We want to sell a round backyard trampoline with a safety net around it. It's for families with a lawn, for one jumper at a time, from a small child up to a 90 kg adult. Plan on 50,000 a year. It has to stand inside a 5 m circle and give at least 3 m of clear jumping width. The bed should be no more than 1 m above the grass, so that children can climb in, and the net should reach at least 1.8 m above the bed all the way round. The way in has to open and close from both sides.

Take a hard landing as five times body weight. The bed must then still clear the ground by 200 mm and nothing may bend for good. If someone falls against the net, the top edge has to take 100 N outward at any one support and spring back. Nobody inside should be able to hit bare metal or get a foot into a gap at the edge. It stays out all year in rain and sun, on grass that's never quite flat.

It ships as a kit by parcel carrier, so no piece over 1.5 m long, and I'd like the whole kit under 100 kg. Two adults put it up with a screwdriver and whatever is in the box, and no step should need a pull of more than 200 N. Factory cost has to stay under €200. If cost and weight fight, cost wins.

---

**What a landing asks for**

Five times the weight of 90 kg is 90 × 9.81 × 5 = 4,415 N, so I design for 4,500 N. The bed may stand 1 m high at most and must keep 200 mm of air beneath it, so it may sink 800 mm at the very most. The other load is 100 N outward at the top of one net support. With a net more than 1.8 m high, that is a long lever on whatever holds the support's foot.

**Coil springs, not flexing rods**

The bed can hang on coil springs inside a ring, or on glass-fibre rods that lean up from a lower ring. Rods keep metal away from the bed's edge. But if I allow €2 to €3 for each of some 80 rods with end fittings, they alone cost €160 to €240. A coil spring is about 0.16 kg of wire. Cost decides for springs, and they must then be covered and fenced off.

I use 84 springs, seven to each of twelve ring sections. The coil has 36 turns of 3.2 mm wire, 25 mm across, which gives 81,500 × 3.2⁴ / (8 × 21.8³ × 36) = 2.9 N/mm. Fitted, each is stretched from 178 to 213 mm and pulls 35 × 2.9 = 100 N, which holds the bed flat.

Treat the loaded bed as a cone of 2.1 m radius whose weave doesn't stretch. At 465 mm deep each spring lengthens by another 51 mm and pulls about 250 N, and 84 × 250 × 0.216 = 4,500 N. With 60 springs the bed would sink about 540 mm and each spring would pull 300 N. The bed stands 871 mm high, so some 400 mm of air remains.

**A ring that fits in a carton**

The ring is 4.26 to 4.28 m across the tube. Six sections would each be over 2 m long, and even eight would span 1.6 m. Twelve span 1.09 m. Each is 42 × 1.5 mm steel tube with a rolled middle and 70 mm straight ends. One end is welded into a square connector, and the other slips into the next with 0.6 mm of play.

The springs hold these joints shut, so they need no screws. At the landing load the squeeze is 84 × 250 / 2π = 3.3 kN, or 19 MPa in the tube at a spring hole and about 54 MPa where two tubes butt, cut away round a pole's socket. If one leg took half the landing, an arc would carry 1,125 N over 1,092 mm. That bends it with 1,125 × 1,092 / 8 = 154 N·m, or about 104 MPa at a hole. The steel yields at 355 MPa.

**Standing on uneven grass**

Six legs each carry two neighbouring connectors. A straight bar along the ground would rock on any bump, so the middle of each base rises about 130 mm and leaves two feet. The uprights slip on and the frame's weight keeps them seated, but with nothing more a leg would drop out when the frame is lifted. The head of each pole's lower screw catches the upright beneath it. Eighteen more of the same tapping screws hold the other six to their connectors, and all twelve to their bases.

**Net supports that need two screws each**

Six poles could be clamped to the outside of the legs, with two bolted clamps apiece. Instead each pole drops 201 mm into a socket that runs through a ring connector. The leg slides over the outside of the same socket, so the pole's bending passes on into the leg. A pin across the socket carries the pole's weight and stops it turning. One tapping screw stops it lifting, and a second holds the joint between the pole's two halves.

The lower pole is 32 × 1.8 mm. At the socket's mouth 100 N × 2,293 mm / 1,221 mm³ = 188 MPa. It takes a permanent bend at about 190 N.

**Keeping people off the metal**

A net hung outside the springs would let people land on the pad over them. I start it at the pad's inner edge, 3.46 m across. Its foot band runs out under the pad and is laced to the rings on the bed's edge, which closes the gap.

The net widens to a hoop of 3.76 m. Straight poles would need a 4.22 m hoop, and at head height, 1.8 m above the bed, the net would pass only 40 mm from the padding. Poles that bend inward near the top leave about 220 mm there.

The hoop is twelve 10 mm glass-fibre rods, bought straight and sprung to the curve. The strain is 5 / 1,880 = 0.27%, harmless in glass fibre. A steel rod would see 560 MPa, take a set and have to be rolled. Moulded caps on the poles snap over the hoop.

Steel ferrules join the rods. Six of them lie outside the net's sleeves, beside the caps, where a hand could strike bare metal. A split sleeve of quilted cloth, 3 mm thick and sewn to the net's edge, wraps round each and closes with hook-and-loop tape.

The pad has two 10 mm plies of closed-cell foam with staggered joints. It keeps its full 20 mm from 1,781 to 2,145 mm radius, which covers the springs, their rings and the ring tube. Foam sleeves 30 mm thick cover the poles.

The door is an L-shaped zipper with a pull on each side of the net. Its corner has a 150 mm radius so that the slider can run round it, and three clips take the net's tension across it.

**Making 50,000 a year**

- **Ring tubes** are rolled to one radius and holed in a jig. Both kinds of arc differ only in which end is cut to clear the pole socket.
- **Connectors** are sawn square tube with stamped end plates and gussets, welded in jigs. The leg must seat on a clean face, so the pole socket is welded at the top of its box.
- **Leg bases and upper poles** are bent on a mandrel, with radii of at least two diameters and straight lengths for the clamp.
- **Springs and V-rings**, 4.2 million of each a year, come off automatic coilers and wire formers.
- **Caps**, 300,000 a year, justify an injection mould. They are black polypropylene against sunlight, with openings through which the mould forms the snap fingers.
- **Bed, net and covers** are cut flat and sewn; the pad foam is die-cut.

All steel is zinc coated, but the tube is galvanised before welding, which burns the zinc off at the seams. Screws, hoop rods, zipper, door clips, wind ropes and ground anchors are bought.

**Putting it up**

1. Push the uprights onto the bases and drive a screw into each. Join the ring sections in pairs, stand each pair on a leg, drive the screw below the connector that has no pole socket, and close the ring.
2. Lay the bed inside. Hook on the springs, opposite sides in turn, with the T-handled puller.
3. Lay the pad and buckle its straps round the ring.
4. Join the poles, slide on the foam and drive the upper screws. Add covers and caps, drop the poles into the sockets and drive the lower screws.
5. Feed the hoop rods through the net's sleeves, close the quilted covers round the six open joints, snap the hoop into the caps and lace the foot band.
6. Turn the ground anchors into the lawn and tie the ring down to them.

**Check against the brief**

- Inside a 5 m circle: met for the trampoline itself, 4.40 m over the pad. The wind ropes and anchors have no place yet, and must be set within the circle too.
- Clear width of 3 m: met, 3.46 m at the foot of the net.
- Bed no higher than 1 m: met, 871 mm.
- Net 1.8 m above the bed: met, 2.12 m at the notches round the pole heads, 2.3 m elsewhere.
- Door works from both sides: missed. The zipper has a pull on each side, but the clips sit outside, so someone inside must reach through the open door to work them. A small child may not manage this. How the clips can also open and close from inside has still to be worked out.
- 200 mm of air under a hard landing: to be tested; the cone sum leaves about 400 mm.
- No permanent bend from a landing: missed at the edge, to be tested elsewhere. A full landing near the bed's edge overstretches the nearest springs, which must be sized again for it; that may add weight and pull.
- 100 N at a pole top: to be tested. The pole itself holds, at 188 MPa, but how legs and ring share the tipping isn't worked out. A harder fall, above about 190 N, leaves a pole bent.
- No bare metal or gap in reach: met at rest round the bed and up the poles by the pad, foam and foot band, and at the hoop, 2.3 m above the bed, by the covers on the six open rod joints; to be tested at the edge while the bed sinks.
- Rain and sun: to be tested, once it is settled how the welds get a new coat against rust.
- Uneven grass: to be tested. Two feet keep a leg from rocking on a bump, but nothing adjusts its height. How much unevenness the frame can follow must be worked out; beyond that, the legs need adjustable feet.
- No piece over 1.5 m: met for the rigid pieces; the longest is the lower pole with its spigot, 1.32 m. Bed, net and pad ship folded, and how small the sewn pad folds is to be tested.
- Kit under 100 kg: missed. I estimate 126 kg without the wind ropes and anchors, counting net and weave as solid sheet; steel alone is about 80 kg. Can the buyer accept this, rather than pay for lighter materials?
- Screwdriver only: missed. Thirty screws and the puller are in the box, but the caps sit 3.17 m above the grass and 2.3 m above the bed, so snapping in the hoop also takes a stepladder. Instead it must be snapped in low down, and lifted onto the lower poles with the upper ones; two adults have to try this. Single tapping screws in thin tube won't stand being refitted often.
- Pull under 200 N: met for the present springs, to be checked again for the resized ones. One is drawn 4 mm past its place, (35 + 4) × 2.9 = 113 N. Sliding on the foam, snapping in the hoop and turning in the ground anchors are to be tested.
- Cost under €200: not costed. Coil springs, screwless ring joints and shared tube sizes serve it.

One tapping screw in thin tube holds each leg joint. That is enough to lift the frame by, as a leg weighs only about 3.3 kg and the 1.2 mm wall bears 4.8 × 1.2 × 355 = 2,045 N at a screw, but not for a storm, so the ropes against wind are tied to the ring and not to the legs. The box holds six ropes and six ground anchors that turn in by hand, one of each for every leg. How strong they must be for the wind, and how well they hold in soft ground, has still to be worked out.

**Open points**

The wind ropes and anchors aren't in the model that follows, nor are the changes still to come, and the steps above still fit the hoop high up.

- Release waits for: springs, the size and place of the wind ropes and anchors, the sum for how legs and ring share the tipping, the coating of the welds, how much unevenness the frame can follow, low hoop fitting, door clips, a cost sum, the buyer's answer on weight and the tests named above.

design.py (build123d, millimetres) builds the pieces and their assembly, and ends with product, the parts list, where each made piece names the folder of its shop programs. Its other words: bodies: what moves as one, the first standing still; joins: how the copies of a body hold; joints: a tree, each at 0 in the pose drawn; holds_by: the pair that keeps a setting, or hand, or load; springs: their two ends; cables: drawn only; order: each copy with the way it comes from, and how far; show: about six seconds of the product at work; beside: lies by the product; carries: the load of its use; yearly: how many are made in a year; spec: the ratings, loads, sizes and flows of such a product. Part 1 of 2:

FILE: design.py
"""Round 14 ft trampoline with safety net."""
from math import acos, asin, atan, cos, degrees, radians, sin, sqrt, tan

from build123d import *


# Ring: twelve rolled arcs with straight ends, in square connectors
BAYS = 6
BAY = 360 / BAYS
ARC = BAY / 2
RING_R, BOX_Z = 2109, 850  # to the middle of a connector
RING_D, RING_WALL, RING_STRAIGHT = 42, 1.5, 70
ROLL_R = RING_R - RING_STRAIGHT / tan(radians(ARC / 2))
BOX, BOX_WALL, BOX_CORNER, BOX_L, BOX_END_T = 48, 2.7, 4.5, 130, 1.5
BOX_BORE = BOX - 2 * BOX_WALL
BOX_UNDER = BOX_Z - BOX / 2
RING_Z = BOX_UNDER + BOX_WALL + RING_D / 2  # the arcs lie on the floor of the boxes
GUSSET_W, GUSSET_H, GUSSET_T, GUSSET_LAND, GUSSET_CORNER = 45, 60, 2, 6, 1
GUSSET = [(0, 0), (GUSSET_W, 0), (GUSSET_W, GUSSET_LAND), (GUSSET_LAND, GUSSET_H), (0, GUSSET_H)]

# Legs and poles: slip joints have 0.6 of play, and spigots 0.4 where they are welded in
WALL, BASE_WALL, POLE_WALL = 1.2, 1.3, 1.8
LEG_D = 38
SOCKET_D, SOCKET_HOLE_D, LOWER_POLE_D, UPPER_POLE_D, POLE_SPIGOT_D = 35, 35.4, 32, 31, 28
SOCKET_L, SOCKET_PROUD, STUB_D, STUB_L, SPIGOT_L, SPIGOT_OUT = 220, 3, 41, 70, 120, 70
SOCKET_Z = BOX_UNDER + BOX + SOCKET_PROUD - SOCKET_L
UPRIGHT_L, NOTCH_W, NOTCH_L = 500, 12, 68
BASE_BEND_R, BASE_SLOPE = 76, 16
DRAIN_D = 6  # under each foot
BASE_TOP = BOX_UNDER - UPRIGHT_L
LEG_SPAN = 2 * RING_R * sin(radians(ARC / 2))
SCREW_D, SCREW_L, CLEAR_D, PILOT_D, HEAD_HOLE_D = 4.8, 16, 5.3, 3.8, 12  # ST4.8 tapping screw, in 1.8 of wall in the poles and 1.2 in the legs
SOCKET_SCREW_Z, TEE_SCREW_Z, JOINT_SCREW_UP = BOX_UNDER - 90, BOX_UNDER - STUB_L / 2, 35

# Springs, V-rings and bed
SPRINGS = 84
PITCH = 360 / SPRINGS
SPRING_D, SPRING_WIRE, SPRING_COILS, SPRING_FREE, SPRING_L = 25, 3.2, 36, 178, 213
HOOK_R, HOOK_WIRE = (SPRING_D - SPRING_WIRE) / 2, 3
BED_HOOK, FRAME_HOOK = 185, 145  # degrees of turn: a mouth of 8 for the V-ring, and an open hook that drops into the ring
HOLE_D, HOLE_TILT = 9, 20  # one hole a spring, tilted inward, so that the spring swings 30 degrees down and 20 up
HOLE_EDGE = Rot(0, -HOLE_TILT, 0) * Pos(-HOLE_D / 2, 0, sqrt((RING_D / 2 - RING_WALL) ** 2 - HOLE_D ** 2 / 4))  # where the hook bears, from the tube's centre
SPRING_Z = RING_Z + HOLE_EDGE.position.Z
PULLER_WIRE, PULLER_SHANK, PULLER_BEND, PULLER_TIP, HANDLE_D, HANDLE_L = 5, 140, (135, 7.5), 10, 10, 100
V_WIRE, V_BEND_R, V_HALF, V_ANGLE, GAP = 5, 7.5, 12.5, 55, 0.2
V_HEIGHT = 2 * V_BEND_R + V_HALF * tan(radians(V_ANGLE))
WEB_T, LOOP_W, LOOP_L, LOOP_NECK, BINDING_W, BINDING_H = 1, 2 * V_HALF, 60, 30, 50, 4
BED_R, BED_T, BED_Z = 1862, 0.6, SPRING_Z + WEB_T + (V_WIRE + BINDING_H) / 2  # the edge lies under the pad
BOUNCE = 100  # the edge sinks 70 under a 4500 N landing in the middle, and 90 under one 500 off it
BINDING_T = (BINDING_H - BED_T) / 2

# Pad: six like sectors, with a seam midway between each two poles
CLOTH, PLY, PAD_HOLE_D, PLY_HOLE_D = 0.5, 10, 40, 32.5  # the cloth clears the poles and the foam hugs them
LINER_Z = SPRING_Z + SPRING_D / 2
PAD_TOP = LINER_Z + CLOTH + 2 * PLY
PAD_IN_R, PAD_OUT_R, PAD_IN_Z, SKIRT_Z = 1735, 2200, BED_Z + 6, 790
PAD_IN_ROUND, PAD_OUT_ROUND, SKIRT_SLOPE, TAPE_W = 60, 50, 85, 38  # both plies reach beyond the ring tube
STRAP_W, STRAP_ANGLE, STRAP_TAIL, STRAP_LAP = 25, 4 * PITCH, 35, 40
BUCKLE_WIRE, BUCKLE_H, BUCKLE_BEND_R = 4, 22, 6

# Poles and caps
HOOP_R, HOOP_Z = 1880, 3170
POLE_FOOT_Z, LOWER_POLE_L = BOX_UNDER - 150, 1250
PIN_D, PIN_L, PIN_HOLE_D, SEAT_D = 5, 34, 5.1, 6  # a rod across the socket, and the pole's notch for it
PIN_Z = POLE_FOOT_Z + (SEAT_D - PIN_D) / 2
JOINT_Z = POLE_FOOT_Z + LOWER_POLE_L
LEAN, KNEE_R, NECK_R, NECK_L = 35, 350, 64, 48
COVER_D, COVER_T = 100, 0.8
FOAM_D, FOAM_PLAY, FOAM_PAST = 94, 2, 30  # the foam slides on the pole, and the cover on the foam with 4.4 of play
LOWER_FOAM_WALL, UPPER_FOAM_WALL = ((FOAM_D - d - FOAM_PLAY) / 2 for d in (LOWER_POLE_D, UPPER_POLE_D))
FOAM_Z = PAD_TOP + CLOTH
CAP_D, CAP_TOP, CAP_EDGE_R, CAP_WALL, DRAFT = 76, 16, 6, 2.5, 1
CAP_SOCKET_L, SOCKET_WALL, CAP_PLAY, CAP_LIP_R, CORE_DRAFT = 36, 2.2, 0.3, 3.5, 0.6
CATCH_D, CATCH_DOWN, BARB, BARB_W, BARB_UP, BARB_LEAD = 8, 16, 0.7, 4, 3.3, 20
FINGER_AT, FINGER_W, FINGER_T, FINGER_SLIT, FINGER_BARB = 26, 11, 3, 1.5, 1.2  # two pairs of fingers snap over the hoop, 55 N in and 90 N out

# Hoop and net
RODS, ROD_D, SLOT_W = 12, 10, 11
FERRULE_D, FERRULE_WALL, FERRULE_L, FERRULE_ANGLE = 13, 1.1, 100, 3  # every second joint lies in the open beside a cap
BUTTON_D, BUTTON_HOLE_D, BUTTON_AT, BUTTON_PROUD = 6, 7, 25, 1.5
GUARD_D, GUARD_BORE, GUARD_FROM, GUARD_ANGLE = 28, 22, 1.3, 3.5  # quilted cloth round the joint in the open, between cap and sleeve; the net's edge lies in its bore
SLEEVE_W, SLEEVE_H, SLEEVE_ROUND, SLEEVE_FROM = 20, 36, 9.5, 5  # a loose pocket whose flat side is sewn to the net; it starts beyond that joint
BAND_W, FOOT_W = 25, 133
FOOT_Z = BED_Z + BINDING_H / 2
NET_R, NET_Z = 1730, FOOT_Z + WEB_T
NET_SEAM = 2 * BAY  # behind a pole
FLARE = degrees(atan((HOOP_R - SLEEVE_W / 2 - CLOTH - NET_R) / (HOOP_Z - NET_Z)))
BAND_Z = (NET_Z + HOOP_Z) / 2
NET_NOTCH_ANGLE, NET_NOTCH_L = 3.4, 175  # room for a pole's head
DOOR_FROM, DOOR_W, DOOR_TOP, DOOR_R = 84, 630, 1980, 150
SLIT_W, ZIP_W, ZIP_T, SLIDER, PULL = 6, 34, 1.5, (4, 14, 22), (2, 9, 40)  # No. 8 zipper
DOOR_SILL = NET_Z + BAND_W + ZIP_W / 2
CLIP_L, CLIP_W, CLIP_H, CLIP_BAR, CLIP_SLOT, CLIP_ZS = 49, 31, 8, 3.2, 3.5, (1150, 1450, 1750)  # 25 mm side-release buckles across the zipper
CORDS, CORD_D = 8, 4
COURSE_D, COURSE_PITCH = 1.5, 63
COURSES = range(HOOP_Z - COURSE_PITCH, round(DOOR_SILL + ZIP_W), -COURSE_PITCH)


def rise(angle, radius):
    """How far a bend carries a centre line sideways."""
    return radius * (1 - cos(radians(angle)))


def run(angle, radius):
    """How far a bend carries a centre line forward."""
    return radius * sin(radians(angle))


# Centre lines. Each leaves its origin along +X; a number is a straight, (angle, radius) a bend toward +Y.
RING_ARC = [RING_STRAIGHT, (ARC, ROLL_R), RING_STRAIGHT]
RING_MIDDLE = Pos(0, RING_R) * Rot(0, 0, -90)  # seen from an arc's start

BASE_SIDE = BASE_TOP - BASE_BEND_R - LEG_D / 2
BASE_RAMP = (LEG_SPAN / 2 - rise(90 + BASE_SLOPE, BASE_BEND_R) - run(BASE_SLOPE, BASE_BEND_R)) / cos(radians(BASE_SLOPE))
BASE_HALF = [BASE_SIDE, (90 + BASE_SLOPE, BASE_BEND_R), BASE_RAMP]
LEG_BASE = [*BASE_HALF, (-2 * BASE_SLOPE, BASE_BEND_R), *BASE_HALF[::-1]]
FEET = [(BASE_TOP, y, 0) for y in (BASE_BEND_R, LEG_SPAN - BASE_BEND_R)]

POLE_END = sqrt((SLOT_W / 2 + CAP_WALL) ** 2 - BARB_W ** 2 / 4)  # below the hoop, against the slot's floor
SLANT = (RING_R - HOOP_R - rise(LEAN, KNEE_R + NECK_R)) / sin(radians(LEAN))
KNEE_Z = HOOP_Z - POLE_END - NECK_L - run(LEAN, KNEE_R + NECK_R) - SLANT * cos(radians(LEAN))
UPPER_POLE = [KNEE_Z - JOINT_Z, (LEAN, KNEE_R), SLANT, (-LEAN, NECK_R), NECK_L]
UPPER_FOAM = [KNEE_Z - JOINT_Z, (LEAN, KNEE_R), SLANT + FOAM_PAST]
POLE_COVER = [KNEE_Z - FOAM_Z, *UPPER_FOAM[1:]]
CATCH = (HOOP_Z - POLE_END - CATCH_DOWN - JOINT_Z, RING_R - HOOP_R)  # the cross hole for the cap's barbs
THROAT = ROD_D / 2 - FINGER_BARB  # a finger's tip, beside and above the hoop's centre
THROAT_Z = sqrt((ROD_D + CAP_PLAY) ** 2 / 4 - THROAT ** 2)
CAP_RIM = Pos(rise(LEAN, NECK_R), 0, -POLE_END - NECK_L - run(LEAN, NECK_R)) * Rot(0, -LEAN, 0) * Pos(0, 0, FOAM_PAST)

V_SIDE, V_CORNER = V_HALF / cos(radians(V_ANGLE)), (180 - V_ANGLE, V_BEND_R)
V_RING = [V_HALF, V_CORNER, V_SIDE, (2 * V_ANGLE, V_BEND_R), V_SIDE, V_CORNER, V_HALF]
EYE_R = (V_WIRE + WEB_T) / 2
LOOP_RAMP = (V_WIRE - GAP - rise(LOOP_NECK, 2 * EYE_R)) / sin(radians(LOOP_NECK))
LOOP = [LOOP_L, (-180, EYE_R), WEB_T, (-LOOP_NECK, EYE_R), LOOP_RAMP, (LOOP_NECK, EYE_R), LOOP_L - 2 * LOOP_RAMP]
PULLER = [PULLER_SHANK, PULLER_BEND, PULLER_TIP]
BINDING = [(180, BED_R + BINDING_T)]

PAD_RISE = degrees(acos(1 - (PAD_TOP - PAD_IN_Z) / PAD_IN_ROUND))
SKIRT = (PAD_TOP - SKIRT_Z - rise(SKIRT_SLOPE, PAD_OUT_ROUND)) / sin(radians(SKIRT_SLOPE))
FLAT_IN_R = PAD_IN_R + run(PAD_RISE, PAD_IN_ROUND)
FLAT_OUT_R = PAD_OUT_R - run(SKIRT_SLOPE, PAD_OUT_ROUND) - SKIRT * cos(radians(SKIRT_SLOPE))
TAPE_OUT = CLOTH + WEB_T / 2
PAD_START = Pos(PAD_IN_R, PAD_IN_Z - LINER_Z) * Rot(0, 0, PAD_RISE)


def pad_line(out):
    """Across the pad from its inner edge to the skirt's hem, so far outside the cover's inner face."""
    return [(-PAD_RISE, PAD_IN_ROUND + out), FLAT_OUT_R - FLAT_IN_R, (-SKIRT_SLOPE, PAD_OUT_ROUND + out), SKIRT]


def pad_radii(down):
    """The inner and outer radius of the room in the cover, so far below its top."""
    return FLAT_IN_R - sqrt(down * (2 * PAD_IN_ROUND - down)), FLAT_OUT_R + sqrt(down * (2 * PAD_OUT_ROUND - down))


LINER_R, LOWER_PLY_R, UPPER_PLY_R = pad_radii(2 * PLY), pad_radii(PLY), pad_radii(0)
LINER_TAPE = [LINER_R[1] - LINER_R[0]]

# The strap has a sewn eye that shuts both rings in, runs on under the pad, round the ring tube, through both rings and back between them.
TURN_R, WRAP_R, LAYER = (BUCKLE_WIRE + WEB_T) / 2, (RING_D + WEB_T) / 2, WEB_T + GAP
STRAP_UP = LINER_Z - WEB_T / 2 - RING_Z
BUCKLE_UP, STRAP_NECK = STRAP_UP - TURN_R - BUCKLE_H, degrees(acos(LAYER / (2 * TURN_R)))
STRAP_EYE = [STRAP_LAP, (180, TURN_R), 2 * TURN_R, (STRAP_NECK, TURN_R), (-STRAP_NECK, TURN_R)]
STRAP_WRAP = [2 * WRAP_R + LAYER - run(STRAP_NECK, 2 * TURN_R), (-90, TURN_R), STRAP_UP - LAYER - TURN_R, (-180, WRAP_R), BUCKLE_UP]
STRAP = [*STRAP_EYE, *STRAP_WRAP, (90, TURN_R + LAYER), 2 * TURN_R, (180, TURN_R + LAYER / 2), (90, TURN_R), (-180, TURN_R), STRAP_TAIL]
BUCKLE_END = [(90, BUCKLE_BEND_R), BUCKLE_H - 2 * BUCKLE_BEND_R, (90, BUCKLE_BEND_R)]
BUCKLE_RING = [STRAP_W / 2, *BUCKLE_END, STRAP_W, *BUCKLE_END, STRAP_W / 2 - GAP]

HOOP_ROD = [(360 / RODS, HOOP_R)]
SLEEVE_DROP = SLEEVE_H / 2 - WEB_T - FERRULE_D / 2  # it hangs on the ferrules
SLEEVE = [(BAY - SLEEVE_FROM - NET_NOTCH_ANGLE / 2, HOOP_R - SLEEVE_DROP * sin(radians(FLARE)))]
FOOT_BAND = [(180, NET_R - WEB_T)]


def net_r(z):
    """The radius of the net's inner face."""
    return NET_R + (z - NET_Z) * tan(radians(FLARE))


MIDDLE_BAND = [(180, net_r(BAND_Z) + CLOTH + WEB_T / 2)]
DOOR_END = [DOOR_FROM + degrees(asin((DOOR_W + side * SLIT_W / 2) / net_r(DOOR_SILL))) for side in (-1, 1)]
DOOR_RELIEF = (NET_Z - CLOTH, DOOR_SILL, *DOOR_END)  # the door's slit runs out at the lower edge, where the foot band shuts it
NET_NOTCHES = [(HOOP_Z - NET_NOTCH_L, HOOP_Z, BAY * k - NET_NOTCH_ANGLE / 2, BAY * k + NET_NOTCH_ANGLE / 2) for k in range(BAYS)]


def at(angle, r, z):
    """A place round the middle, with X pointing outward."""
    return Rot(0, 0, angle) * Pos(r, 0, z)


def centre_line(steps, place=Location()):
    point, way = Vector(0, 0), Vector(1, 0)
    with BuildLine() as line:
        for step in steps:
            edge = JernArc(point, way, step[1], step[0]) if isinstance(step, tuple) else Line(point, point + way * step)
            point, way = edge @ 1, edge % 1
    return place * line.wire()


def bent_round(steps, d, wall=0):
    with BuildPart() as part:
        with BuildSketch(Plane.YZ):
            Circle(d / 2)
            if wall:
                Circle(d / 2 - wall, mode=Mode.SUBTRACT)
        sweep(path=centre_line(steps))
    return part.part


def webbing(steps, width, lean=0, thickness=WEB_T):
    with BuildPart() as part:
        with BuildSketch(Plane.YZ):
            Rectangle(thickness, width, rotation=lean)
        sweep(path=centre_line(steps))
    return part.part


def tube(d, wall, length, *holes):
    """Along +Z; each hole: (diameter, height) through the wall at +X."""
    with BuildPart() as part:
        with BuildSketch():
            Circle(d / 2)
            Circle(d / 2 - wall, mode=Mode.SUBTRACT)
        extrude(amount=length)
        for hole in holes:
            with Locations(Plane.YZ.shift_origin((0, 0, hole[1])).offset(d / 2)):
                Hole(hole[0] / 2, d / 2)
    return part.part


def make_tee_box():
    with BuildPart() as part:
        with BuildSketch(Plane.XZ):
            RectangleRounded(BOX, BOX, BOX_CORNER)
            RectangleRounded(BOX_BORE, BOX_BORE, BOX_CORNER - BOX_WALL, mode=Mode.SUBTRACT)
        extrude(amount=BOX_L / 2, both=True)
    return part.part


def make_box_end():
    """It shuts the corners of a box, and gives the arc a seam all round."""
    with BuildPart() as part:
        with BuildSketch():
            RectangleRounded(BOX, BOX, BOX_CORNER)
            Circle(BOX_BORE / 2, mode=Mode.SUBTRACT)
        extrude(amount=BOX_END_T)
    return part.part


def tube_r(angle):
    """From the middle of the trampoline to the ring tube's centre line."""
    off, centre = radians(angle % ARC - ARC / 2), (RING_R - ROLL_R) / cos(radians(ARC / 2))
    return centre * cos(off) + sqrt(ROLL_R ** 2 - (centre * sin(off)) ** 2)


def spring_holes():
    """Each hole's mouth, with Z pointing out of the tube."""
    return [RING_MIDDLE * at(a, tube_r(a), 0) * Rot(0, -HOLE_TILT, 0) * Pos(0, 0, RING_D / 2) for a in ANCHORS if a < ARC]


def ring_arc(pole_end):
    """One end is coped round the pole socket, so that arc butts on arc and the socket carries none of the ring's squeeze."""
    with BuildPart() as part:
        add(bent_round(RING_ARC, RING_D, RING_WALL))
        with Locations(*spring_holes()):
            Hole(HOLE_D / 2, RING_D / 4)
        with Locations(RING_MIDDLE * at(pole_end, RING_R, 0)):
            Hole(SOCKET_HOLE_D / 2)
    return part.part


def make_leg_arc():
    return ring_arc(0)


def make_bridge_arc():
    return ring_arc(ARC)


def make_pole_box():
    with BuildPart() as part:
        add(make_tee_box())
        Hole(SOCKET_HOLE_D / 2)
    return part.part


def make_pole_socket():
    """Welded to the top of its box and to the gussets, so that the leg seats on a clean face below."""
    with BuildPart() as part:
        add(tube(SOCKET_D, WALL, SOCKET_L, (CLEAR_D, SOCKET_SCREW_Z - SOCKET_Z)))
        with Locations(Plane.XZ.shift_origin((0, 0, PIN_Z - SOCKET_Z))):
            Hole(PIN_HOLE_D / 2)
    return part.part


def make_seat_pin():
    """Tack welded from below, inside the socket; it ends short of the socket's outside, over which the leg slides."""
    with BuildPart() as part:
        Cylinder(PIN_D / 2, PIN_L)
    return part.part


def make_tee_stub():
    """The leg goes inside it and seats on the box; the weld lies outside."""
    return tube(STUB_D, WALL, STUB_L, (CLEAR_D, STUB_L / 2))


def make_gusset():
    with BuildPart() as part:
        with BuildSketch() as outline:
            Polygon(*GUSSET, align=None)
            fillet(outline.vertices(), GUSSET_CORNER)
        extrude(amount=GUSSET_T)
    return part.part


def make_plain_upright():
    return tube(LEG_D, WALL, UPRIGHT_L, (CLEAR_D, JOINT_SCREW_UP), (PILOT_D, TEE_SCREW_Z - BASE_TOP))


def make_notched_upright():
    with BuildPart() as part:
        add(tube(LEG_D, WALL, UPRIGHT_L, (CLEAR_D, JOINT_SCREW_UP), (HEAD_HOLE_D, SOCKET_SCREW_Z - BASE_TOP)))
        with BuildSketch(Plane.XZ):  # notches for the gussets and their weld beads
            with Locations((0, UPRIGHT_L)):
                SlotOverall(2 * NOTCH_L, NOTCH_W, rotation=90)
        extrude(amount=LEG_D, both=True, mode=Mode.SUBTRACT)
    return part.part


def make_leg_base():
    with BuildPart() as part:
        add(bent_round(LEG_BASE, LEG_D, BASE_WALL))
        with Locations(*[Plane(foot, z_dir=(1, 0, 0)) for foot in FEET]):
            Hole(DRAIN_D / 2, LEG_D / 4)
    return part.part


def make_leg_spigot():
    return tube(SOCKET_D, WALL, SPIGOT_L, (PILOT_D, SPIGOT_L - SPIGOT_OUT + JOINT_SCREW_UP))


def make_bed():
    with BuildPart() as part:
        with BuildSketch():
            Circle(BED_R)
        extrude(amount=BED_T)
    return part.part


def make_binding():
    """Heavy webbing, folded over the bed's edge."""
    with BuildPart() as part:
        with BuildSketch(Plane.YZ):
            Rectangle(BINDING_W, BINDING_H, align=(Align.MIN, Align.CENTER))
            with Locations((BINDING_T, 0)):
                Rectangle(BINDING_W, BED_T, align=(Align.MIN, Align.CENTER), mode=Mode.SUBTRACT)
        sweep(path=centre_line(BINDING))
    return part.part


def make_loop():
    return webbing(LOOP, LOOP_W)


def make_v_ring():
    """Butt-welded shut in the middle of its straight side."""
    return bent_round(V_RING, V_WIRE)

def make_spring():  # 2.9 N/mm, 100 N as fitted; the coil is drawn as a plain tube, and the hooks a little thin
    end = 2 * HOOK_R
    root = Plane((HOOK_R, 0, end + HOOK_WIRE / 2), x_dir=(0, 0, -1), z_dir=(0, 1, 0))
    hooks = [root * bent_round([HOOK_R, (turn, HOOK_R)], HOOK_WIRE) for turn in (BED_HOOK, FRAME_HOOK)]
    with BuildPart() as part:
        with Locations((0, 0, end)):
            add(tube(SPRING_D, SPRING_WIRE, SPRING_L - 2 * end))
        add([hooks[0], Pos(0, 0, SPRING_L) * Rot(180, 0, 0) * hooks[1]])
    return part.part


def make_puller_hook():
    return bent_round(PULLER, PULLER_WIRE)


def make_puller_handle():
    with BuildPart() as part:
        Cylinder(HANDLE_D / 2, HANDLE_L)
    return part.part


def pad_form():
    """What a sector's cover is stretched over."""
    top = centre_line(pad_line(0), PAD_START)
    floor = SKIRT_Z - LINER_Z - PLY
    with BuildPart() as part:
        with BuildSketch(Plane.XZ.rotated((0, 0, -BAY / 2))):
            with BuildLine():
                add(top)
                Polyline(top @ 1, ((top @ 1).X, floor), ((top @ 0).X, floor), top @ 0)
            make_face()
        revolve(revolution_arc=BAY)
        with Locations((RING_R, 0)):
            Cylinder(PAD_HOLE_D / 2, -4 * floor, mode=Mode.SUBTRACT)
    return part.part


def make_pad_cover():
    inner, outer = (centre_line(pad_line(out), PAD_START * Pos(0, out)) for out in (0, CLOTH))
    with BuildPart() as part:
        with BuildSketch(Plane.XZ.rotated((0, 0, -BAY / 2))):
            with BuildLine():
                add([inner, outer])
                Line(inner @ 0, outer @ 0)
                Line(inner @ 1, outer @ 1)
            make_face()
        revolve(revolution_arc=BAY)
        with Locations((RING_R, 0)):
            Hole(PAD_HOLE_D / 2)
    return part.part

def pad_sector(r0, r1, start, angle, thickness, hole=None):
    with BuildPart() as part:
        with BuildSketch(Plane.XZ.rotated((0, 0, start))):
            Polygon((r0, 0), (r1, 0), (r1, thickness), (r0, thickness), align=None)
        revolve(revolution_arc=angle)
        if hole:
            with Locations((RING_R, 0)):
                Hole(hole / 2)
    return part.part


def make_pad_liner():
    return pad_sector(*LINER_R, -BAY / 2, BAY, CLOTH, PAD_HOLE_D)


def make_lower_ply():  # two plies of foam with staggered joints, since a steel-rule die cuts 12 at most
    return pad_sector(*LOWER_PLY_R, -ARC / 2, ARC, PLY, PLY_HOLE_D)


def make_tee_ply():
    """The lower ply over a tee: it bridges the seam between two sectors."""
    return pad_sector(*LOWER_PLY_R, -ARC / 2, ARC, PLY)


def make_upper_ply():
    return pad_sector(*UPPER_PLY_R, 0, ARC, PLY, PLY_HOLE_D)


def make_liner_tape():  # it joins two liners, so that the pad is one closed ring
    return webbing(LINER_TAPE, TAPE_W)


def make_seam_tape():
    return webbing(pad_line(TAPE_OUT), TAPE_W)


def make_pad_strap():
    return webbing(STRAP, STRAP_W)


def make_strap_ring():
    return bent_round(BUCKLE_RING, BUCKLE_WIRE)


def make_lower_pole():
    """Its notched foot sits astride the seat pin, which takes its weight and twist and lines up the screw's holes."""
    with BuildPart() as part:
        add(tube(LOWER_POLE_D, POLE_WALL, LOWER_POLE_L, (PILOT_D, SOCKET_SCREW_Z - POLE_FOOT_Z)))
        with Locations(Plane.XZ):
            Hole(SEAT_D / 2)
    return part.part


def make_pole_spigot():
    return tube(POLE_SPIGOT_D, POLE_WALL, SPIGOT_L, (PILOT_D, SPIGOT_L - SPIGOT_OUT + JOINT_SCREW_UP))


def pierced(steps, d, wall, hole):
    """A bent tube with a hole for the joint's screw."""
    with BuildPart() as part:
        add(bent_round(steps, d, wall))
        with Locations(Plane.XZ.shift_origin((JOINT_SCREW_UP, 0, 0)).offset(d / 2)):
            Hole(hole / 2, d / 2)
    return part.part


def make_upper_pole():
    with BuildPart() as part:
        add(pierced(UPPER_POLE, UPPER_POLE_D, WALL, CLEAR_D))
        with Locations(CATCH):
            Hole(CATCH_D / 2)
    return part.part


def make_lower_foam():
    return tube(FOAM_D, LOWER_FOAM_WALL, JOINT_Z - FOAM_Z)


def make_upper_foam():
    return pierced(UPPER_FOAM, FOAM_D, UPPER_FOAM_WALL, HEAD_HOLE_D)


def make_pole_cover():
    return bent_round(POLE_COVER, COVER_D, COVER_T)


def cap_body(wall):
    """The cap's outside, or with a wall the room in it; the origin is on the hoop's centre line."""
    slot = SLOT_W / 2 + wall
    lip = slot + CAP_D * tan(radians(DRAFT))
    with BuildPart() as part:
        with BuildSketch(Plane.XY.offset(CAP_TOP - wall)):
            Circle(CAP_D / 2 - wall)
        extrude(amount=-2 * CAP_D, taper=-DRAFT)
        fillet(part.edges().sort_by(Axis.Z)[-1], CAP_EDGE_R - wall)
        with BuildSketch(Plane.XZ):  # the slot is wide enough for the hoop's curve
            with BuildLine():
                Polyline((slot, 0), (lip, CAP_D), (-lip, CAP_D), (-slot, 0))
                ThreePointArc((-slot, 0), (0, -slot), (slot, 0))
            make_face()
        extrude(amount=CAP_D, both=True, mode=Mode.SUBTRACT)
        fillet(part.edges().group_by(Axis.Z)[-1].filter_by(GeomType.LINE), CAP_LIP_R - wall)
    return part.part


def finger_pairs(length, half, low, draft):
    """At both pairs of fingers, a block that hangs from the slot's lips down to low, where it is half wide to each side, less the throat between their faces."""
    lip_z = CAP_TOP - CAP_WALL
    lip = SLOT_W / 2 + lip_z * tan(radians(DRAFT))
    with BuildPart() as part:
        with BuildSketch(Plane.XY.offset(lip_z)):
            Rectangle(2 * (lip + FINGER_T), length)
        with BuildSketch(Plane.XY.offset(low)):
            Rectangle(2 * half, length + 2 * (lip_z - low) * tan(radians(draft)))
        loft()
        with BuildSketch(Plane.XZ):
            Polygon((THROAT, THROAT_Z), (lip, lip_z), (-lip, lip_z), (-THROAT, THROAT_Z), align=None)
        extrude(amount=length, both=True, mode=Mode.SUBTRACT)
    return [Pos(-FINGER_AT ** 2 / (2 * HOOP_R), side * FINGER_AT) * part.part for side in (-1, 1)]


def finger_windows():
    return finger_pairs(FINGER_W + 2 * FINGER_SLIT, ROD_D, -ROD_D, DRAFT)


def barb_pins():
    """Two openings in the slot's floor, through which the cavity forms the square backs of the barbs."""
    with BuildPart() as part:
        with BuildSketch(Plane.XY.offset(BARB_UP - CATCH_DOWN - POLE_END)):
            with GridLocations(0, UPPER_POLE_D + CAP_PLAY - BARB_W, 1, 2):
                Rectangle(BARB_W, BARB_W)
        extrude(amount=CAP_SOCKET_L, taper=-CORE_DRAFT)
    return part.part


def cap_outside():
    """What the cavity forms."""
    with BuildPart() as part:
        add([cap_body(0), *finger_windows()])
        add(barb_pins(), mode=Mode.SUBTRACT)
    return part.part


def cap_room():
    """What the core forms: the room in the cap and the windows under the fingers, less the fingers and the socket for the pole."""
    bore, lean, mouth = (UPPER_POLE_D + CAP_PLAY) / 2, tan(radians(CORE_DRAFT)), -CAP_SOCKET_L - POLE_END
    tip, crest, root = UPPER_POLE_D / 2 - BARB, BARB_UP - CATCH_DOWN - POLE_END, SOCKET_WALL / 2
    inside = [(bore - (CAP_TOP + POLE_END) * lean, CAP_TOP), (bore + CAP_SOCKET_L * lean, mouth)]
    outside = [(bore + SOCKET_WALL - (CAP_TOP - mouth) * lean, mouth), (bore + SOCKET_WALL, CAP_TOP)]
    with BuildPart() as part:
        add([cap_body(CAP_WALL), *finger_windows()])
        with BuildSketch(Plane.XZ):
            Polygon(*inside, *outside, align=None)
        revolve(mode=Mode.SUBTRACT)
        with BuildSketch(Plane.YZ):  # two barbs with a long lead-in
            Polygon((tip, crest), (tip + root, crest - root / tan(radians(BARB_LEAD))), (tip + root, crest), align=None)
            mirror(about=Plane.YZ)
        extrude(amount=BARB_W / 2, both=True, mode=Mode.SUBTRACT)
        add([barb_pins(), *finger_pairs(FINGER_W, THROAT + FINGER_T, THROAT_Z, -DRAFT)], mode=Mode.SUBTRACT)
    return part.part


def make_pole_cap():
    with BuildPart() as part:
        add(cap_outside())
        add(cap_room(), mode=Mode.SUBTRACT)
        split(bisect_by=Plane(CAP_RIM))
    return part.part


def make_screw():
    with BuildPart() as part:
        with BuildSketch(Plane.XZ):
            Polygon((0, -SCREW_L), (0.5, -SCREW_L), (SCREW_D / 2, 3.8 - SCREW_L), (SCREW_D / 2, 0), (4.55, 0), (4.55, 2.3), (3, 4), (0, 4), align=None)
        revolve()
    return part.part


def make_hoop_rod():  # sold straight and sprung to the curve; the button's end fitting and spring aren't drawn
    with BuildPart() as button:
        Cylinder(BUTTON_D / 2, FERRULE_D / 2 + BUTTON_PROUD, align=(Align.CENTER, Align.CENTER, Align.MAX))
        fillet(button.edges().sort_by(Axis.Z)[0], BUTTON_D / 3)
    with BuildPart() as part:
        add(bent_round(HOOP_ROD, ROD_D))
        with Locations(centre_line(HOOP_ROD).position_at(BUTTON_AT, position_mode=PositionMode.LENGTH)):
            add(button.part)
    return part.part


def make_ferrule():
    """Glued on one rod; the next rod's spring button catches in its hole."""
    return tube(FERRULE_D, FERRULE_WALL, FERRULE_L, (BUTTON_HOLE_D, FERRULE_L / 2 + BUTTON_AT))


def net_patch(z0, z1, a0, a1, inner, outer):
    """A patch of the net's cone, from inner to outer beyond its inner face."""
    with BuildPart() as part:
        with BuildSketch(Plane.XZ.rotated((0, 0, a0))):
            Polygon((net_r(z0) + inner, z0), (net_r(z0) + outer, z0), (net_r(z1) + outer, z1), (net_r(z1) + inner, z1), align=None)
        revolve(revolution_arc=a1 - a0)
    return part.part


def door(width):
    """A strip along the L-shaped door, whose corner is round enough for the zipper's slider; it cuts right through the net."""
    steps = [DOOR_TOP + width / 2 - DOOR_SILL - DOOR_R, (90, DOOR_R), DOOR_W + width / 2 - DOOR_R]
    return at(DOOR_FROM, NET_R, DOOR_TOP + width / 2) * Rot(0, 90, 0) * webbing(steps, DOOR_W, thickness=width)


def on_net(z):
    """A place on the net's outer face at the door's upright, with X pointing out of it."""
    return at(DOOR_FROM, net_r(z) + CLOTH, z) * Rot(0, FLARE, 0)


def make_net():
    with BuildPart() as part:
        add(net_patch(NET_Z, HOOP_Z, NET_SEAM, NET_SEAM + 360, 0, CLOTH))
        add([door(SLIT_W), *[net_patch(*cut, -CLOTH, 2 * CLOTH) for cut in (DOOR_RELIEF, *NET_NOTCHES)]], mode=Mode.SUBTRACT)
    return part.part


def make_zipper():  # drawn shut and in one piece with its slider, which has a pull on each side of the net
    hanging, reach = (Align.CENTER, Align.CENTER, Align.MAX), SLIDER[0] / 2 + CLOTH
    with BuildPart() as part:
        add(net_patch(NET_Z, BAND_Z, DOOR_FROM - ARC, DOOR_FROM + ARC, CLOTH, CLOTH + ZIP_T))
        add(door(ZIP_W), mode=Mode.INTERSECT)
        with Locations(on_net(DOOR_TOP)):
            Box(2 * reach, SLIT_W / 2, SLIDER[2], align=hanging)
            with GridLocations(2 * reach, 0, 2, 1):
                Box(*SLIDER, align=hanging)
            with GridLocations(2 * reach + SLIDER[0], 0, 2, 1):
                Box(*PULL, align=hanging)
    return part.part


def make_door_clip():  # drawn shut and in one piece
    with BuildPart() as part:
        with BuildSketch():
            RectangleRounded(CLIP_L, CLIP_W, CLIP_BAR / 2)
            with GridLocations(CLIP_L - 2 * CLIP_BAR - CLIP_SLOT, 0, 2, 1):
                Rectangle(CLIP_SLOT, LOOP_W + 1, mode=Mode.SUBTRACT)
        extrude(amount=CLIP_SLOT)
        with BuildSketch():
            Rectangle(CLIP_L - 2 * (CLIP_BAR + CLIP_SLOT), CLIP_W)
        extrude(amount=CLIP_H)
        with GridLocations(0, CLIP_W + CLIP_H, 1, 2):  # bays for the fingers
            Hole(CLIP_H)
    return part.part


def make_net_sleeve():
    with BuildPart() as part:
        with BuildSketch(Plane.YZ):
            RectangleRounded(SLEEVE_W, SLEEVE_H, SLEEVE_ROUND, rotation=FLARE)
            RectangleRounded(SLEEVE_W - 2 * WEB_T, SLEEVE_H - 2 * WEB_T, SLEEVE_ROUND - WEB_T, rotation=FLARE, mode=Mode.SUBTRACT)
        sweep(path=centre_line(SLEEVE))
    return part.part


def make_joint_cover():
    """Quilted cloth, drawn shut; its inner lip is sewn to the net, and the outer one closes under the joint with hook-and-loop tape, which isn't drawn."""
    with BuildPart() as part:
        with BuildSketch(Plane.YZ):
            Circle(GUARD_D / 2)
            Circle(GUARD_BORE / 2, mode=Mode.SUBTRACT)
            with Locations((HOOP_R - net_r(HOOP_Z), 0)):  # the slit for the net
                Rectangle(2 * CLOTH, GUARD_D, rotation=FLARE, align=(Align.MAX, Align.MAX), mode=Mode.SUBTRACT)
        sweep(path=centre_line([(GUARD_ANGLE, HOOP_R)]))
    return part.part


def make_middle_band():
    return webbing(MIDDLE_BAND, BAND_W, FLARE)


def make_foot_band():
    """Heavy mesh with a selvedge, sewn up the net and running out under the pad to the V-rings: it leaves no gap, and its fold lets the bed's edge sink 130."""
    with BuildPart() as part:
        with BuildSketch(Plane.YZ):
            Rectangle(FOOT_W, WEB_T, align=(Align.MAX, Align.MIN))
            Rectangle(WEB_T, BAND_W, align=(Align.MAX, Align.MIN))
        sweep(path=centre_line(FOOT_BAND))
    return part.part


def spring_r(angle):
    """A spring's inner end."""
    return tube_r(angle) + HOLE_EDGE.position.X + HOOK_WIRE - SPRING_L


def bar_r(angle):
    """The straight side of its V-ring."""
    return spring_r(angle) + HOOK_WIRE + V_WIRE / 2 - V_HEIGHT


POLES = [BAY * k for k in range(BAYS)]
TEES = [a + ARC for a in POLES]
ANCHORS = [PITCH * (i + 0.5) for i in range(SPRINGS)]
STARTERS = [a for a in ANCHORS if min(a % BAY, -a % BAY) < PITCH]  # the yellow pair at each pole goes on first
MAINS = [a for a in ANCHORS if a not in STARTERS]
STRAPS = [a + side * STRAP_ANGLE for a in POLES for side in (-1, 1)]
FERRULES = [FERRULE_ANGLE + 360 / RODS * i for i in range(RODS)]
BUCKLE_R = tube_r(STRAP_ANGLE) - WRAP_R - TURN_R - LAYER
BUCKLE_BARS = [(a, BUCKLE_R - 2 * TURN_R * i, RING_Z + BUCKLE_UP + BUCKLE_H) for a in STRAPS for i in (0, 1)]
PLY_SIDES = [Location(), Pos(0, 0, PLY) * Rot(180, 0, 0)]
FERRULE_R = HOOP_R - FERRULE_L ** 2 / (16 * HOOP_R)
ROUND = Rot(0, 0, 90)  # X round the ring, Y inward
ACROSS = Location(Plane.XZ)  # X outward, Y up
RISING = ACROSS * Rot(0, 0, 90)  # X up, Y inward
OUTWARD = Location(Plane((0, 0, 0), x_dir=(0, 0, 1), z_dir=(1, 0, 0)))  # X up, Z outward
BOX_ENDS = [Rot(0, 0, turn) * ACROSS * Pos(0, 0, BOX_L / 2) for turn in (0, 180)]
CLIP_PLACE, CLIP_SPAN = Pos(ZIP_T, 0) * OUTWARD * Rot(0, 0, 90), CLIP_L - CLIP_BAR
TAB_PLACES = [Rot(turn, 0, 0) * Pos(WEB_T / 2, CLIP_SPAN / 2) * Rot(0, 0, degrees((LOOP_L + CLIP_SPAN) / 2 / NET_R) - 90) * Rot(180, 0, 0) * Pos(-LOOP_L, 0) for turn in (0, 180)]
PULLER_PLACE = at(DOOR_FROM + ARC, HOOP_R, HANDLE_D / 2) * ROUND * Rot(0, degrees(asin((HANDLE_D - PULLER_WIRE) / 2 / (HANDLE_D / 2 + PULLER_SHANK + PULLER_BEND[1]))), 0)

if __name__ == "__main__":
    leg_arc, bridge_arc, pole_box, tee_box = make_leg_arc(), make_bridge_arc(), make_pole_box(), make_tee_box()
    pole_socket, tee_stub, gusset = make_pole_socket(), make_tee_stub(), make_gusset()
    notched_upright, plain_upright, leg_base, leg_spigot = make_notched_upright(), make_plain_upright(), make_leg_base(), make_leg_spigot()
    binding, loop, v_ring, spring = make_binding(), make_loop(), make_v_ring(), make_spring()
    pad_cover, pad_liner, lower_ply, upper_ply = make_pad_cover(), make_pad_liner(), make_lower_ply(), make_upper_ply()
    seam_tape, pad_strap, strap_ring = make_seam_tape(), make_pad_strap(), make_strap_ring()
    lower_pole, pole_spigot, upper_pole, screw = make_lower_pole(), make_pole_spigot(), make_upper_pole(), make_screw()
    lower_foam, upper_foam, pole_cover, pole_cap = make_lower_foam(), make_upper_foam(), make_pole_cover(), make_pole_cap()
    hoop_rod, ferrule, net_sleeve, joint_cover = make_hoop_rod(), make_ferrule(), make_net_sleeve(), make_joint_cover()
    middle_band, foot_band, door_clip = make_middle_band(), make_foot_band(), make_door_clip()
    box_end, seat_pin, tee_ply, liner_tape = make_box_end(), make_seat_pin(), make_tee_ply(), make_liner_tape()
    gusset_place = Pos(0, SOCKET_D / 2) * Location(Plane((0, 0, 0), x_dir=(0, 1, 0), z_dir=(-1, 0, 0))) * Pos(0, 0, -GUSSET_T / 2)
    assembly = Compound(children=[
        *[at(a, RING_R, RING_Z) * ROUND * leg_arc for a in POLES],  # Leg arc
        *[at(a, RING_R, RING_Z) * ROUND * bridge_arc for a in TEES],  # Bridge arc
        *[at(a, RING_R, BOX_Z) * pole_box for a in POLES],  # Pole box
        *[at(a, RING_R, SOCKET_Z) * pole_socket for a in POLES],  # Pole socket

        *[at(a, RING_R, PIN_Z) * ACROSS * seat_pin for a in POLES],  # Seat pin
        *[at(a, RING_R, BOX_UNDER) * Rot(0, 0, turn) * gusset_place * gusset for a in POLES for turn in (0, 180)],  # Gusset
        *[at(a, RING_R, BOX_Z) * tee_box for a in TEES],  # Tee box
        *[at(a, RING_R, BOX_UNDER - STUB_L) * tee_stub for a in TEES],  # Tee stub
        *[at(a + side, RING_R, BOX_Z) * end * box_end for a in POLES for side in (0, ARC) for end in BOX_ENDS],  # Box end
        *[at(a, RING_R, BASE_TOP) * notched_upright for a in POLES],  # Notched upright
        *[at(a, RING_R, BASE_TOP) * plain_upright for a in TEES],  # Plain upright
        *[at(a, RING_R, BASE_TOP) * Rot(0, 0, ARC / 2) * Rot(0, 90, 0) * leg_base for a in POLES],  # Leg base
        *[at(a + side, RING_R, BASE_TOP + SPIGOT_OUT - SPIGOT_L) * leg_spigot for a in POLES for side in (0, ARC)],  # Leg spigot
        Pos(0, 0, BED_Z - BED_T / 2) * make_bed(),  # Bed-1
        *[at(a, BED_R + BINDING_T, BED_Z) * ROUND * binding for a in (0, 180)],  # Binding
        *[at(a, bar_r(a) - LOOP_L, SPRING_Z + EYE_R) * ACROSS * loop for a in ANCHORS],  # Loop
        *[at(a, bar_r(a), SPRING_Z) * Rot(0, 0, -90) * v_ring for a in ANCHORS],  # V-ring
        *[at(a, spring_r(a), SPRING_Z) * OUTWARD * spring for a in MAINS],  # Spring
        *[at(a, spring_r(a), SPRING_Z) * OUTWARD * spring for a in STARTERS],  # Starter spring
        *[at(a, 0, LINER_Z) * pad_liner for a in POLES],  # Pad liner
        *[at(a, LINER_R[0], LINER_Z - WEB_T / 2) * ACROSS * liner_tape for a in TEES],  # Liner tape
        *[at(a, 0, PAD_TOP - 2 * PLY) * lower_ply for a in POLES],  # Lower ply
        *[at(a, 0, PAD_TOP - 2 * PLY) * tee_ply for a in TEES],  # Tee ply
        *[at(a, 0, PAD_TOP - PLY) * side * upper_ply for a in POLES for side in PLY_SIDES],  # Upper ply
        *[at(a, 0, LINER_Z) * pad_cover for a in POLES],  # Pad cover
        *[at(a, 0, LINER_Z) * ACROSS * PAD_START * Pos(0, TAPE_OUT) * seam_tape for a in TEES],  # Seam tape

        *[at(a, BUCKLE_R - 2 * TURN_R + STRAP_LAP, RING_Z + STRAP_UP) * ACROSS * Rot(0, 0, 180) * pad_strap for a in STRAPS],  # Pad strap
        *[at(*bar) * OUTWARD * Rot(0, 0, 90) * strap_ring for bar in BUCKLE_BARS],  # Strap ring
        *[at(a, RING_R, POLE_FOOT_Z) * lower_pole for a in POLES],  # Lower pole
        *[at(a, RING_R, JOINT_Z + SPIGOT_OUT - SPIGOT_L) * pole_spigot for a in POLES],  # Pole spigot
        *[at(a, RING_R, JOINT_Z) * RISING * upper_pole for a in POLES],  # Upper pole
        *[at(a, RING_R + UPPER_POLE_D / 2, JOINT_Z + JOINT_SCREW_UP) * OUTWARD * screw for a in POLES],  # Screw
        *[at(a, RING_R + SOCKET_D / 2, SOCKET_SCREW_Z) * OUTWARD * screw for a in POLES],  # Screw
        *[at(a, RING_R + STUB_D / 2, TEE_SCREW_Z) * OUTWARD * screw for a in TEES],  # Screw
        *[at(a + side, RING_R + LEG_D / 2, BASE_TOP + JOINT_SCREW_UP) * OUTWARD * screw for a in POLES for side in (0, ARC)],  # Screw
        *[at(a, RING_R, FOAM_Z) * lower_foam for a in POLES],  # Lower foam
        *[at(a, RING_R, JOINT_Z) * RISING * upper_foam for a in POLES],  # Upper foam
        *[at(a, RING_R, FOAM_Z) * RISING * pole_cover for a in POLES],  # Pole cover
        *[at(a, HOOP_R, HOOP_Z) * pole_cap for a in POLES],  # Pole cap
        *[at(a - 360 / RODS, HOOP_R, HOOP_Z) * ROUND * hoop_rod for a in FERRULES],  # Hoop rod
        *[at(a, FERRULE_R, HOOP_Z) * ROUND * Rot(0, 90, 0) * Pos(0, 0, -FERRULE_L / 2) * ferrule for a in FERRULES],  # Ferrule
        make_net(),  # Net-1
        make_zipper(),  # Zipper-1
        *[on_net(z) * CLIP_PLACE * door_clip for z in CLIP_ZS],  # Door clip
        *[on_net(z) * place * loop for z in CLIP_ZS for place in TAB_PLACES],  # Door tab
        *[at(a + SLEEVE_FROM, SLEEVE[0][1], HOOP_Z - SLEEVE_DROP) * ROUND * net_sleeve for a in POLES],  # Net sleeve
        *[at(a + GUARD_FROM, HOOP_R, HOOP_Z) * ROUND * joint_cover for a in POLES],  # Joint cover
        *[at(a, MIDDLE_BAND[0][1], BAND_Z) * ROUND * middle_band for a in (0, 180)],  # Middle band
        *[at(a, FOOT_BAND[0][1], FOOT_Z) * ROUND * foot_band for a in (0, 180)],  # Foot band
        PULLER_PLACE * Rot(90, 0, 0) * make_puller_handle(),  # Puller handle-1
        PULLER_PLACE * Pos(HANDLE_D / 2, 0) * make_puller_hook(),  # Puller hook-1
    ])


def made(material, finish, *names):
    return {name: {"folder": name.lower().replace(" ", "_").replace("-", "_"), "material": material, "finish": finish} for name in names}


def copies(name, numbers):
    return [f"{name}-{n}" for n in numbers]


def spot(angle, r, z):
    return [round(v, 3) for v in at(angle, r, z).position]


def outward(angle):
    return spot(angle, 1, 0)


def onward(angle):
    return spot(angle + 90, 1, 0)


def put(names, way=None, travel=0, **how):
    return {"put": names if isinstance(names, list) else [names], **({"from": way, "travel": travel} if way else how)}


UP, DOWN = [0, 0, 1], [0, 0, -1]
EACH_BAY, EACH_ANCHOR, EACH_ROD = range(1, BAYS + 1), range(1, SPRINGS + 1), range(1, RODS + 1)
SPRING_COPIES = copies("Spring", range(1, len(MAINS) + 1)) + copies("Starter spring", range(1, len(STARTERS) + 1))
V_RINGS, STRAP_RINGS = copies("V-ring", EACH_ANCHOR), copies("Strap ring", range(1, len(BUCKLE_BARS) + 1))
CLIPS, TABS = copies("Door clip", range(1, len(CLIP_ZS) + 1)), copies("Door tab", range(1, 2 * len(CLIP_ZS) + 1))


def swing(ring, a):
    """A V-ring swings about its straight side, loose but captive in its loop."""
    return {"name": f"{ring} swing", "type": "hinge", "on": "bed", "moves": ring.lower(), "at": spot(a, bar_r(a), SPRING_Z), "axis": onward(a), "slack": True}


def bay_joins(k):
    """Steel is MIG welded; the spigots are spot welded through the tube's wall. The ring's joints only slip together, and one screw holds each leg joint: wind ropes go to the ring, not to the legs."""
    pair, after, ends = (2 * k - 1, 2 * k), k % BAYS + 1, copies("Box end", range(4 * k - 3, 4 * k + 1))
    return [
        [f"Pole socket-{k}", f"Pole box-{k}", "weld"], [f"Seat pin-{k}", f"Pole socket-{k}", "weld"],
        *[[f"Gusset-{n}", f"{name}-{k}", "weld"] for n in pair for name in ("Pole box", "Pole socket")],
        *[[end, f"{name}-{k}", "weld"] for end, name in zip(ends, ("Pole box", "Pole box", "Tee box", "Tee box"))],
        [f"Leg arc-{k}", ends[1], "weld"], [f"Bridge arc-{k}", ends[3], "weld"], [f"Tee stub-{k}", f"Tee box-{k}", "weld"],
        *[[f"Leg spigot-{n}", f"Leg base-{k}", "weld"] for n in pair],
        [f"Pole spigot-{k}", f"Lower pole-{k}", "weld"], [f"Pole cap-{k}", f"Upper pole-{k}", "snap"],
        [f"Pole cover-{k}", f"Pad cover-{k}", "rests"], [f"Lower foam-{k}", f"Pad cover-{k}", "rests"], [f"Upper foam-{k}", f"Lower foam-{k}", "rests"],
        [f"Pad cover-{k}", f"Pad liner-{k}", "sew"],
        *[[f"{tape}-{k}", f"{cloth}-{n}", "sew"] for tape, cloth in (("Seam tape", "Pad cover"), ("Liner tape", "Pad liner")) for n in (k, after)],
        *[[f"Pad strap-{n}", f"Pad liner-{k}", "sew"] for n in pair],
        [f"Pad strap-{2 * k}", f"Leg arc-{k}", "tie"], [f"Pad strap-{2 * after - 1}", f"Bridge arc-{k}", "tie"],  # buckled
        [f"Joint cover-{k}", "Net-1", "sew"], [f"Net sleeve-{k}", "Net-1", "sew"], [f"Ferrule-{2 * k}", f"Net sleeve-{k}", "linked"], [f"Hoop rod-{2 * k - 1}", f"Pole cap-{k}", "snap"],
    ]


def section(k):
    """One leg with the two arcs that it carries."""
    a, pair = POLES[k - 1], (2 * k - 1, 2 * k)
    ends = lambda n, angle: [put(f"Box end-{n}", onward(angle + 180), 10), put(f"Box end-{n + 1}", onward(angle), 10)]
    return [
        {"group": f"pole connector {k}", "steps": [
            put(f"Pole box-{k}"), put(f"Pole socket-{k}", DOWN, 60), put(copies("Gusset", pair), outward(a), 40), *ends(4 * k - 3, a),
            put(f"Leg arc-{k}", onward(a), 80), put(f"Seat pin-{k}", onward(a), 40)]},
        {"group": f"tee connector {k}", "steps": [
            put(f"Tee box-{k}"), put(f"Tee stub-{k}", DOWN, 20), *ends(4 * k - 1, a + ARC), put(f"Bridge arc-{k}", onward(a + ARC), 80)]},
        {"group": f"leg {k}", "steps": [
            put(f"Leg base-{k}"), put(copies("Leg spigot", pair), UP, 60), put([f"Notched upright-{k}", f"Plain upright-{k}"], UP, 80),
            *[put(f"Screw-{3 * BAYS + n}", outward(angle), 20) for n, angle in zip(pair, (a, a + ARC))]]},
        {"group": f"section {k}", "steps": [
            put(f"@pole connector {k}"), put(f"@tee connector {k}", onward(a + ARC), 80), put(f"@leg {k}", DOWN, 190),
            put(f"Screw-{2 * BAYS + k}", outward(a + ARC), 20)]},
    ]


def half_ring(k):
    return {"group": f"half ring {k}", "steps": [put(f"@section {k}"), *[put(f"@section {n}", onward(POLES[n - 1]), 80) for n in (k + 1, k + 2)]]}


def pole(k):
    return {"group": f"pole {k}", "steps": [
        put(f"Lower pole-{k}"), put(f"Pole spigot-{k}", UP, 60), put(f"Upper pole-{k}", UP, 80),
        put(f"Upper foam-{k}", in_place="threaded"),  # pushed along the tube, round its knee
        put(f"Lower foam-{k}", DOWN, 1300), put(f"Screw-{k}", outward(POLES[k - 1]), 60),
        put(f"Pole cover-{k}", along=f"Upper foam-{k}"), put(f"Pole cap-{k}", UP, 100)]}


def rod_pair(k):
    """The two rods of one sleeve, each with its ferrule."""
    first, second = 2 * k, 2 * k % RODS + 1
    slip = lambda name, joint: put(name, onward(FERRULES[joint - 1]), 55)
    return {"group": f"rods {k}", "steps": [
        put(f"Hoop rod-{first}"), slip(f"Ferrule-{first}", first), slip(f"Hoop rod-{second}", first), slip(f"Ferrule-{second}", second)]}


def lacing(n):
    """One cord, along the foot band's selvedge and once round it and each V-ring."""
    anchors = ANCHORS[n * SPRINGS // CORDS:(n + 1) * SPRINGS // CORDS]
    eye = lambda a: ["frame", spot(a, NET_R + FOOT_W - 3 * CORD_D, NET_Z + CORD_D / 2), onward(a)]
    ring = lambda a: ["bed", spot(a, bar_r(a) + 2 * CORD_D, FOOT_Z), onward(a)]
    turns = [p for a in anchors for p in (eye(a - PITCH / 8), ring(a), eye(a + PITCH / 8))]
    return {"d": CORD_D, "finish": "black fabric", "through": [eye(anchors[0] - PITCH / 2), *turns, eye(anchors[-1] + PITCH / 2)]}


def courses(z):
    start, span, gap = (0, BAY, NET_NOTCH_ANGLE / 2) if z > HOOP_Z - NET_NOTCH_L else (DOOR_FROM, 360, degrees(SLIT_W / NET_R))
    steps = round(span / 10)
    runs = [[start + span * k + gap + (span - 2 * gap) * i / steps for i in range(steps + 1)] for k in range(round(360 / span))]
    return [{"d": COURSE_D, "finish": "black fabric", "through": [["frame", spot(a, net_r(z) + CLOTH / 2, z), onward(a)] for a in angles]} for angles in runs]


def elastic_tie(a):
    return {"d": CORD_D, "finish": "white rubber", "through": [
        ["frame", spot(a, FLAT_IN_R, LINER_Z - CORD_D / 2), outward(a)], ["bed", spot(a, bar_r(a) + 2 * CORD_D, NET_Z + CORD_D / 2), outward(a)]]}


product = {
    "name": "Round 14 ft trampoline with safety net",
    "yearly": 50000,
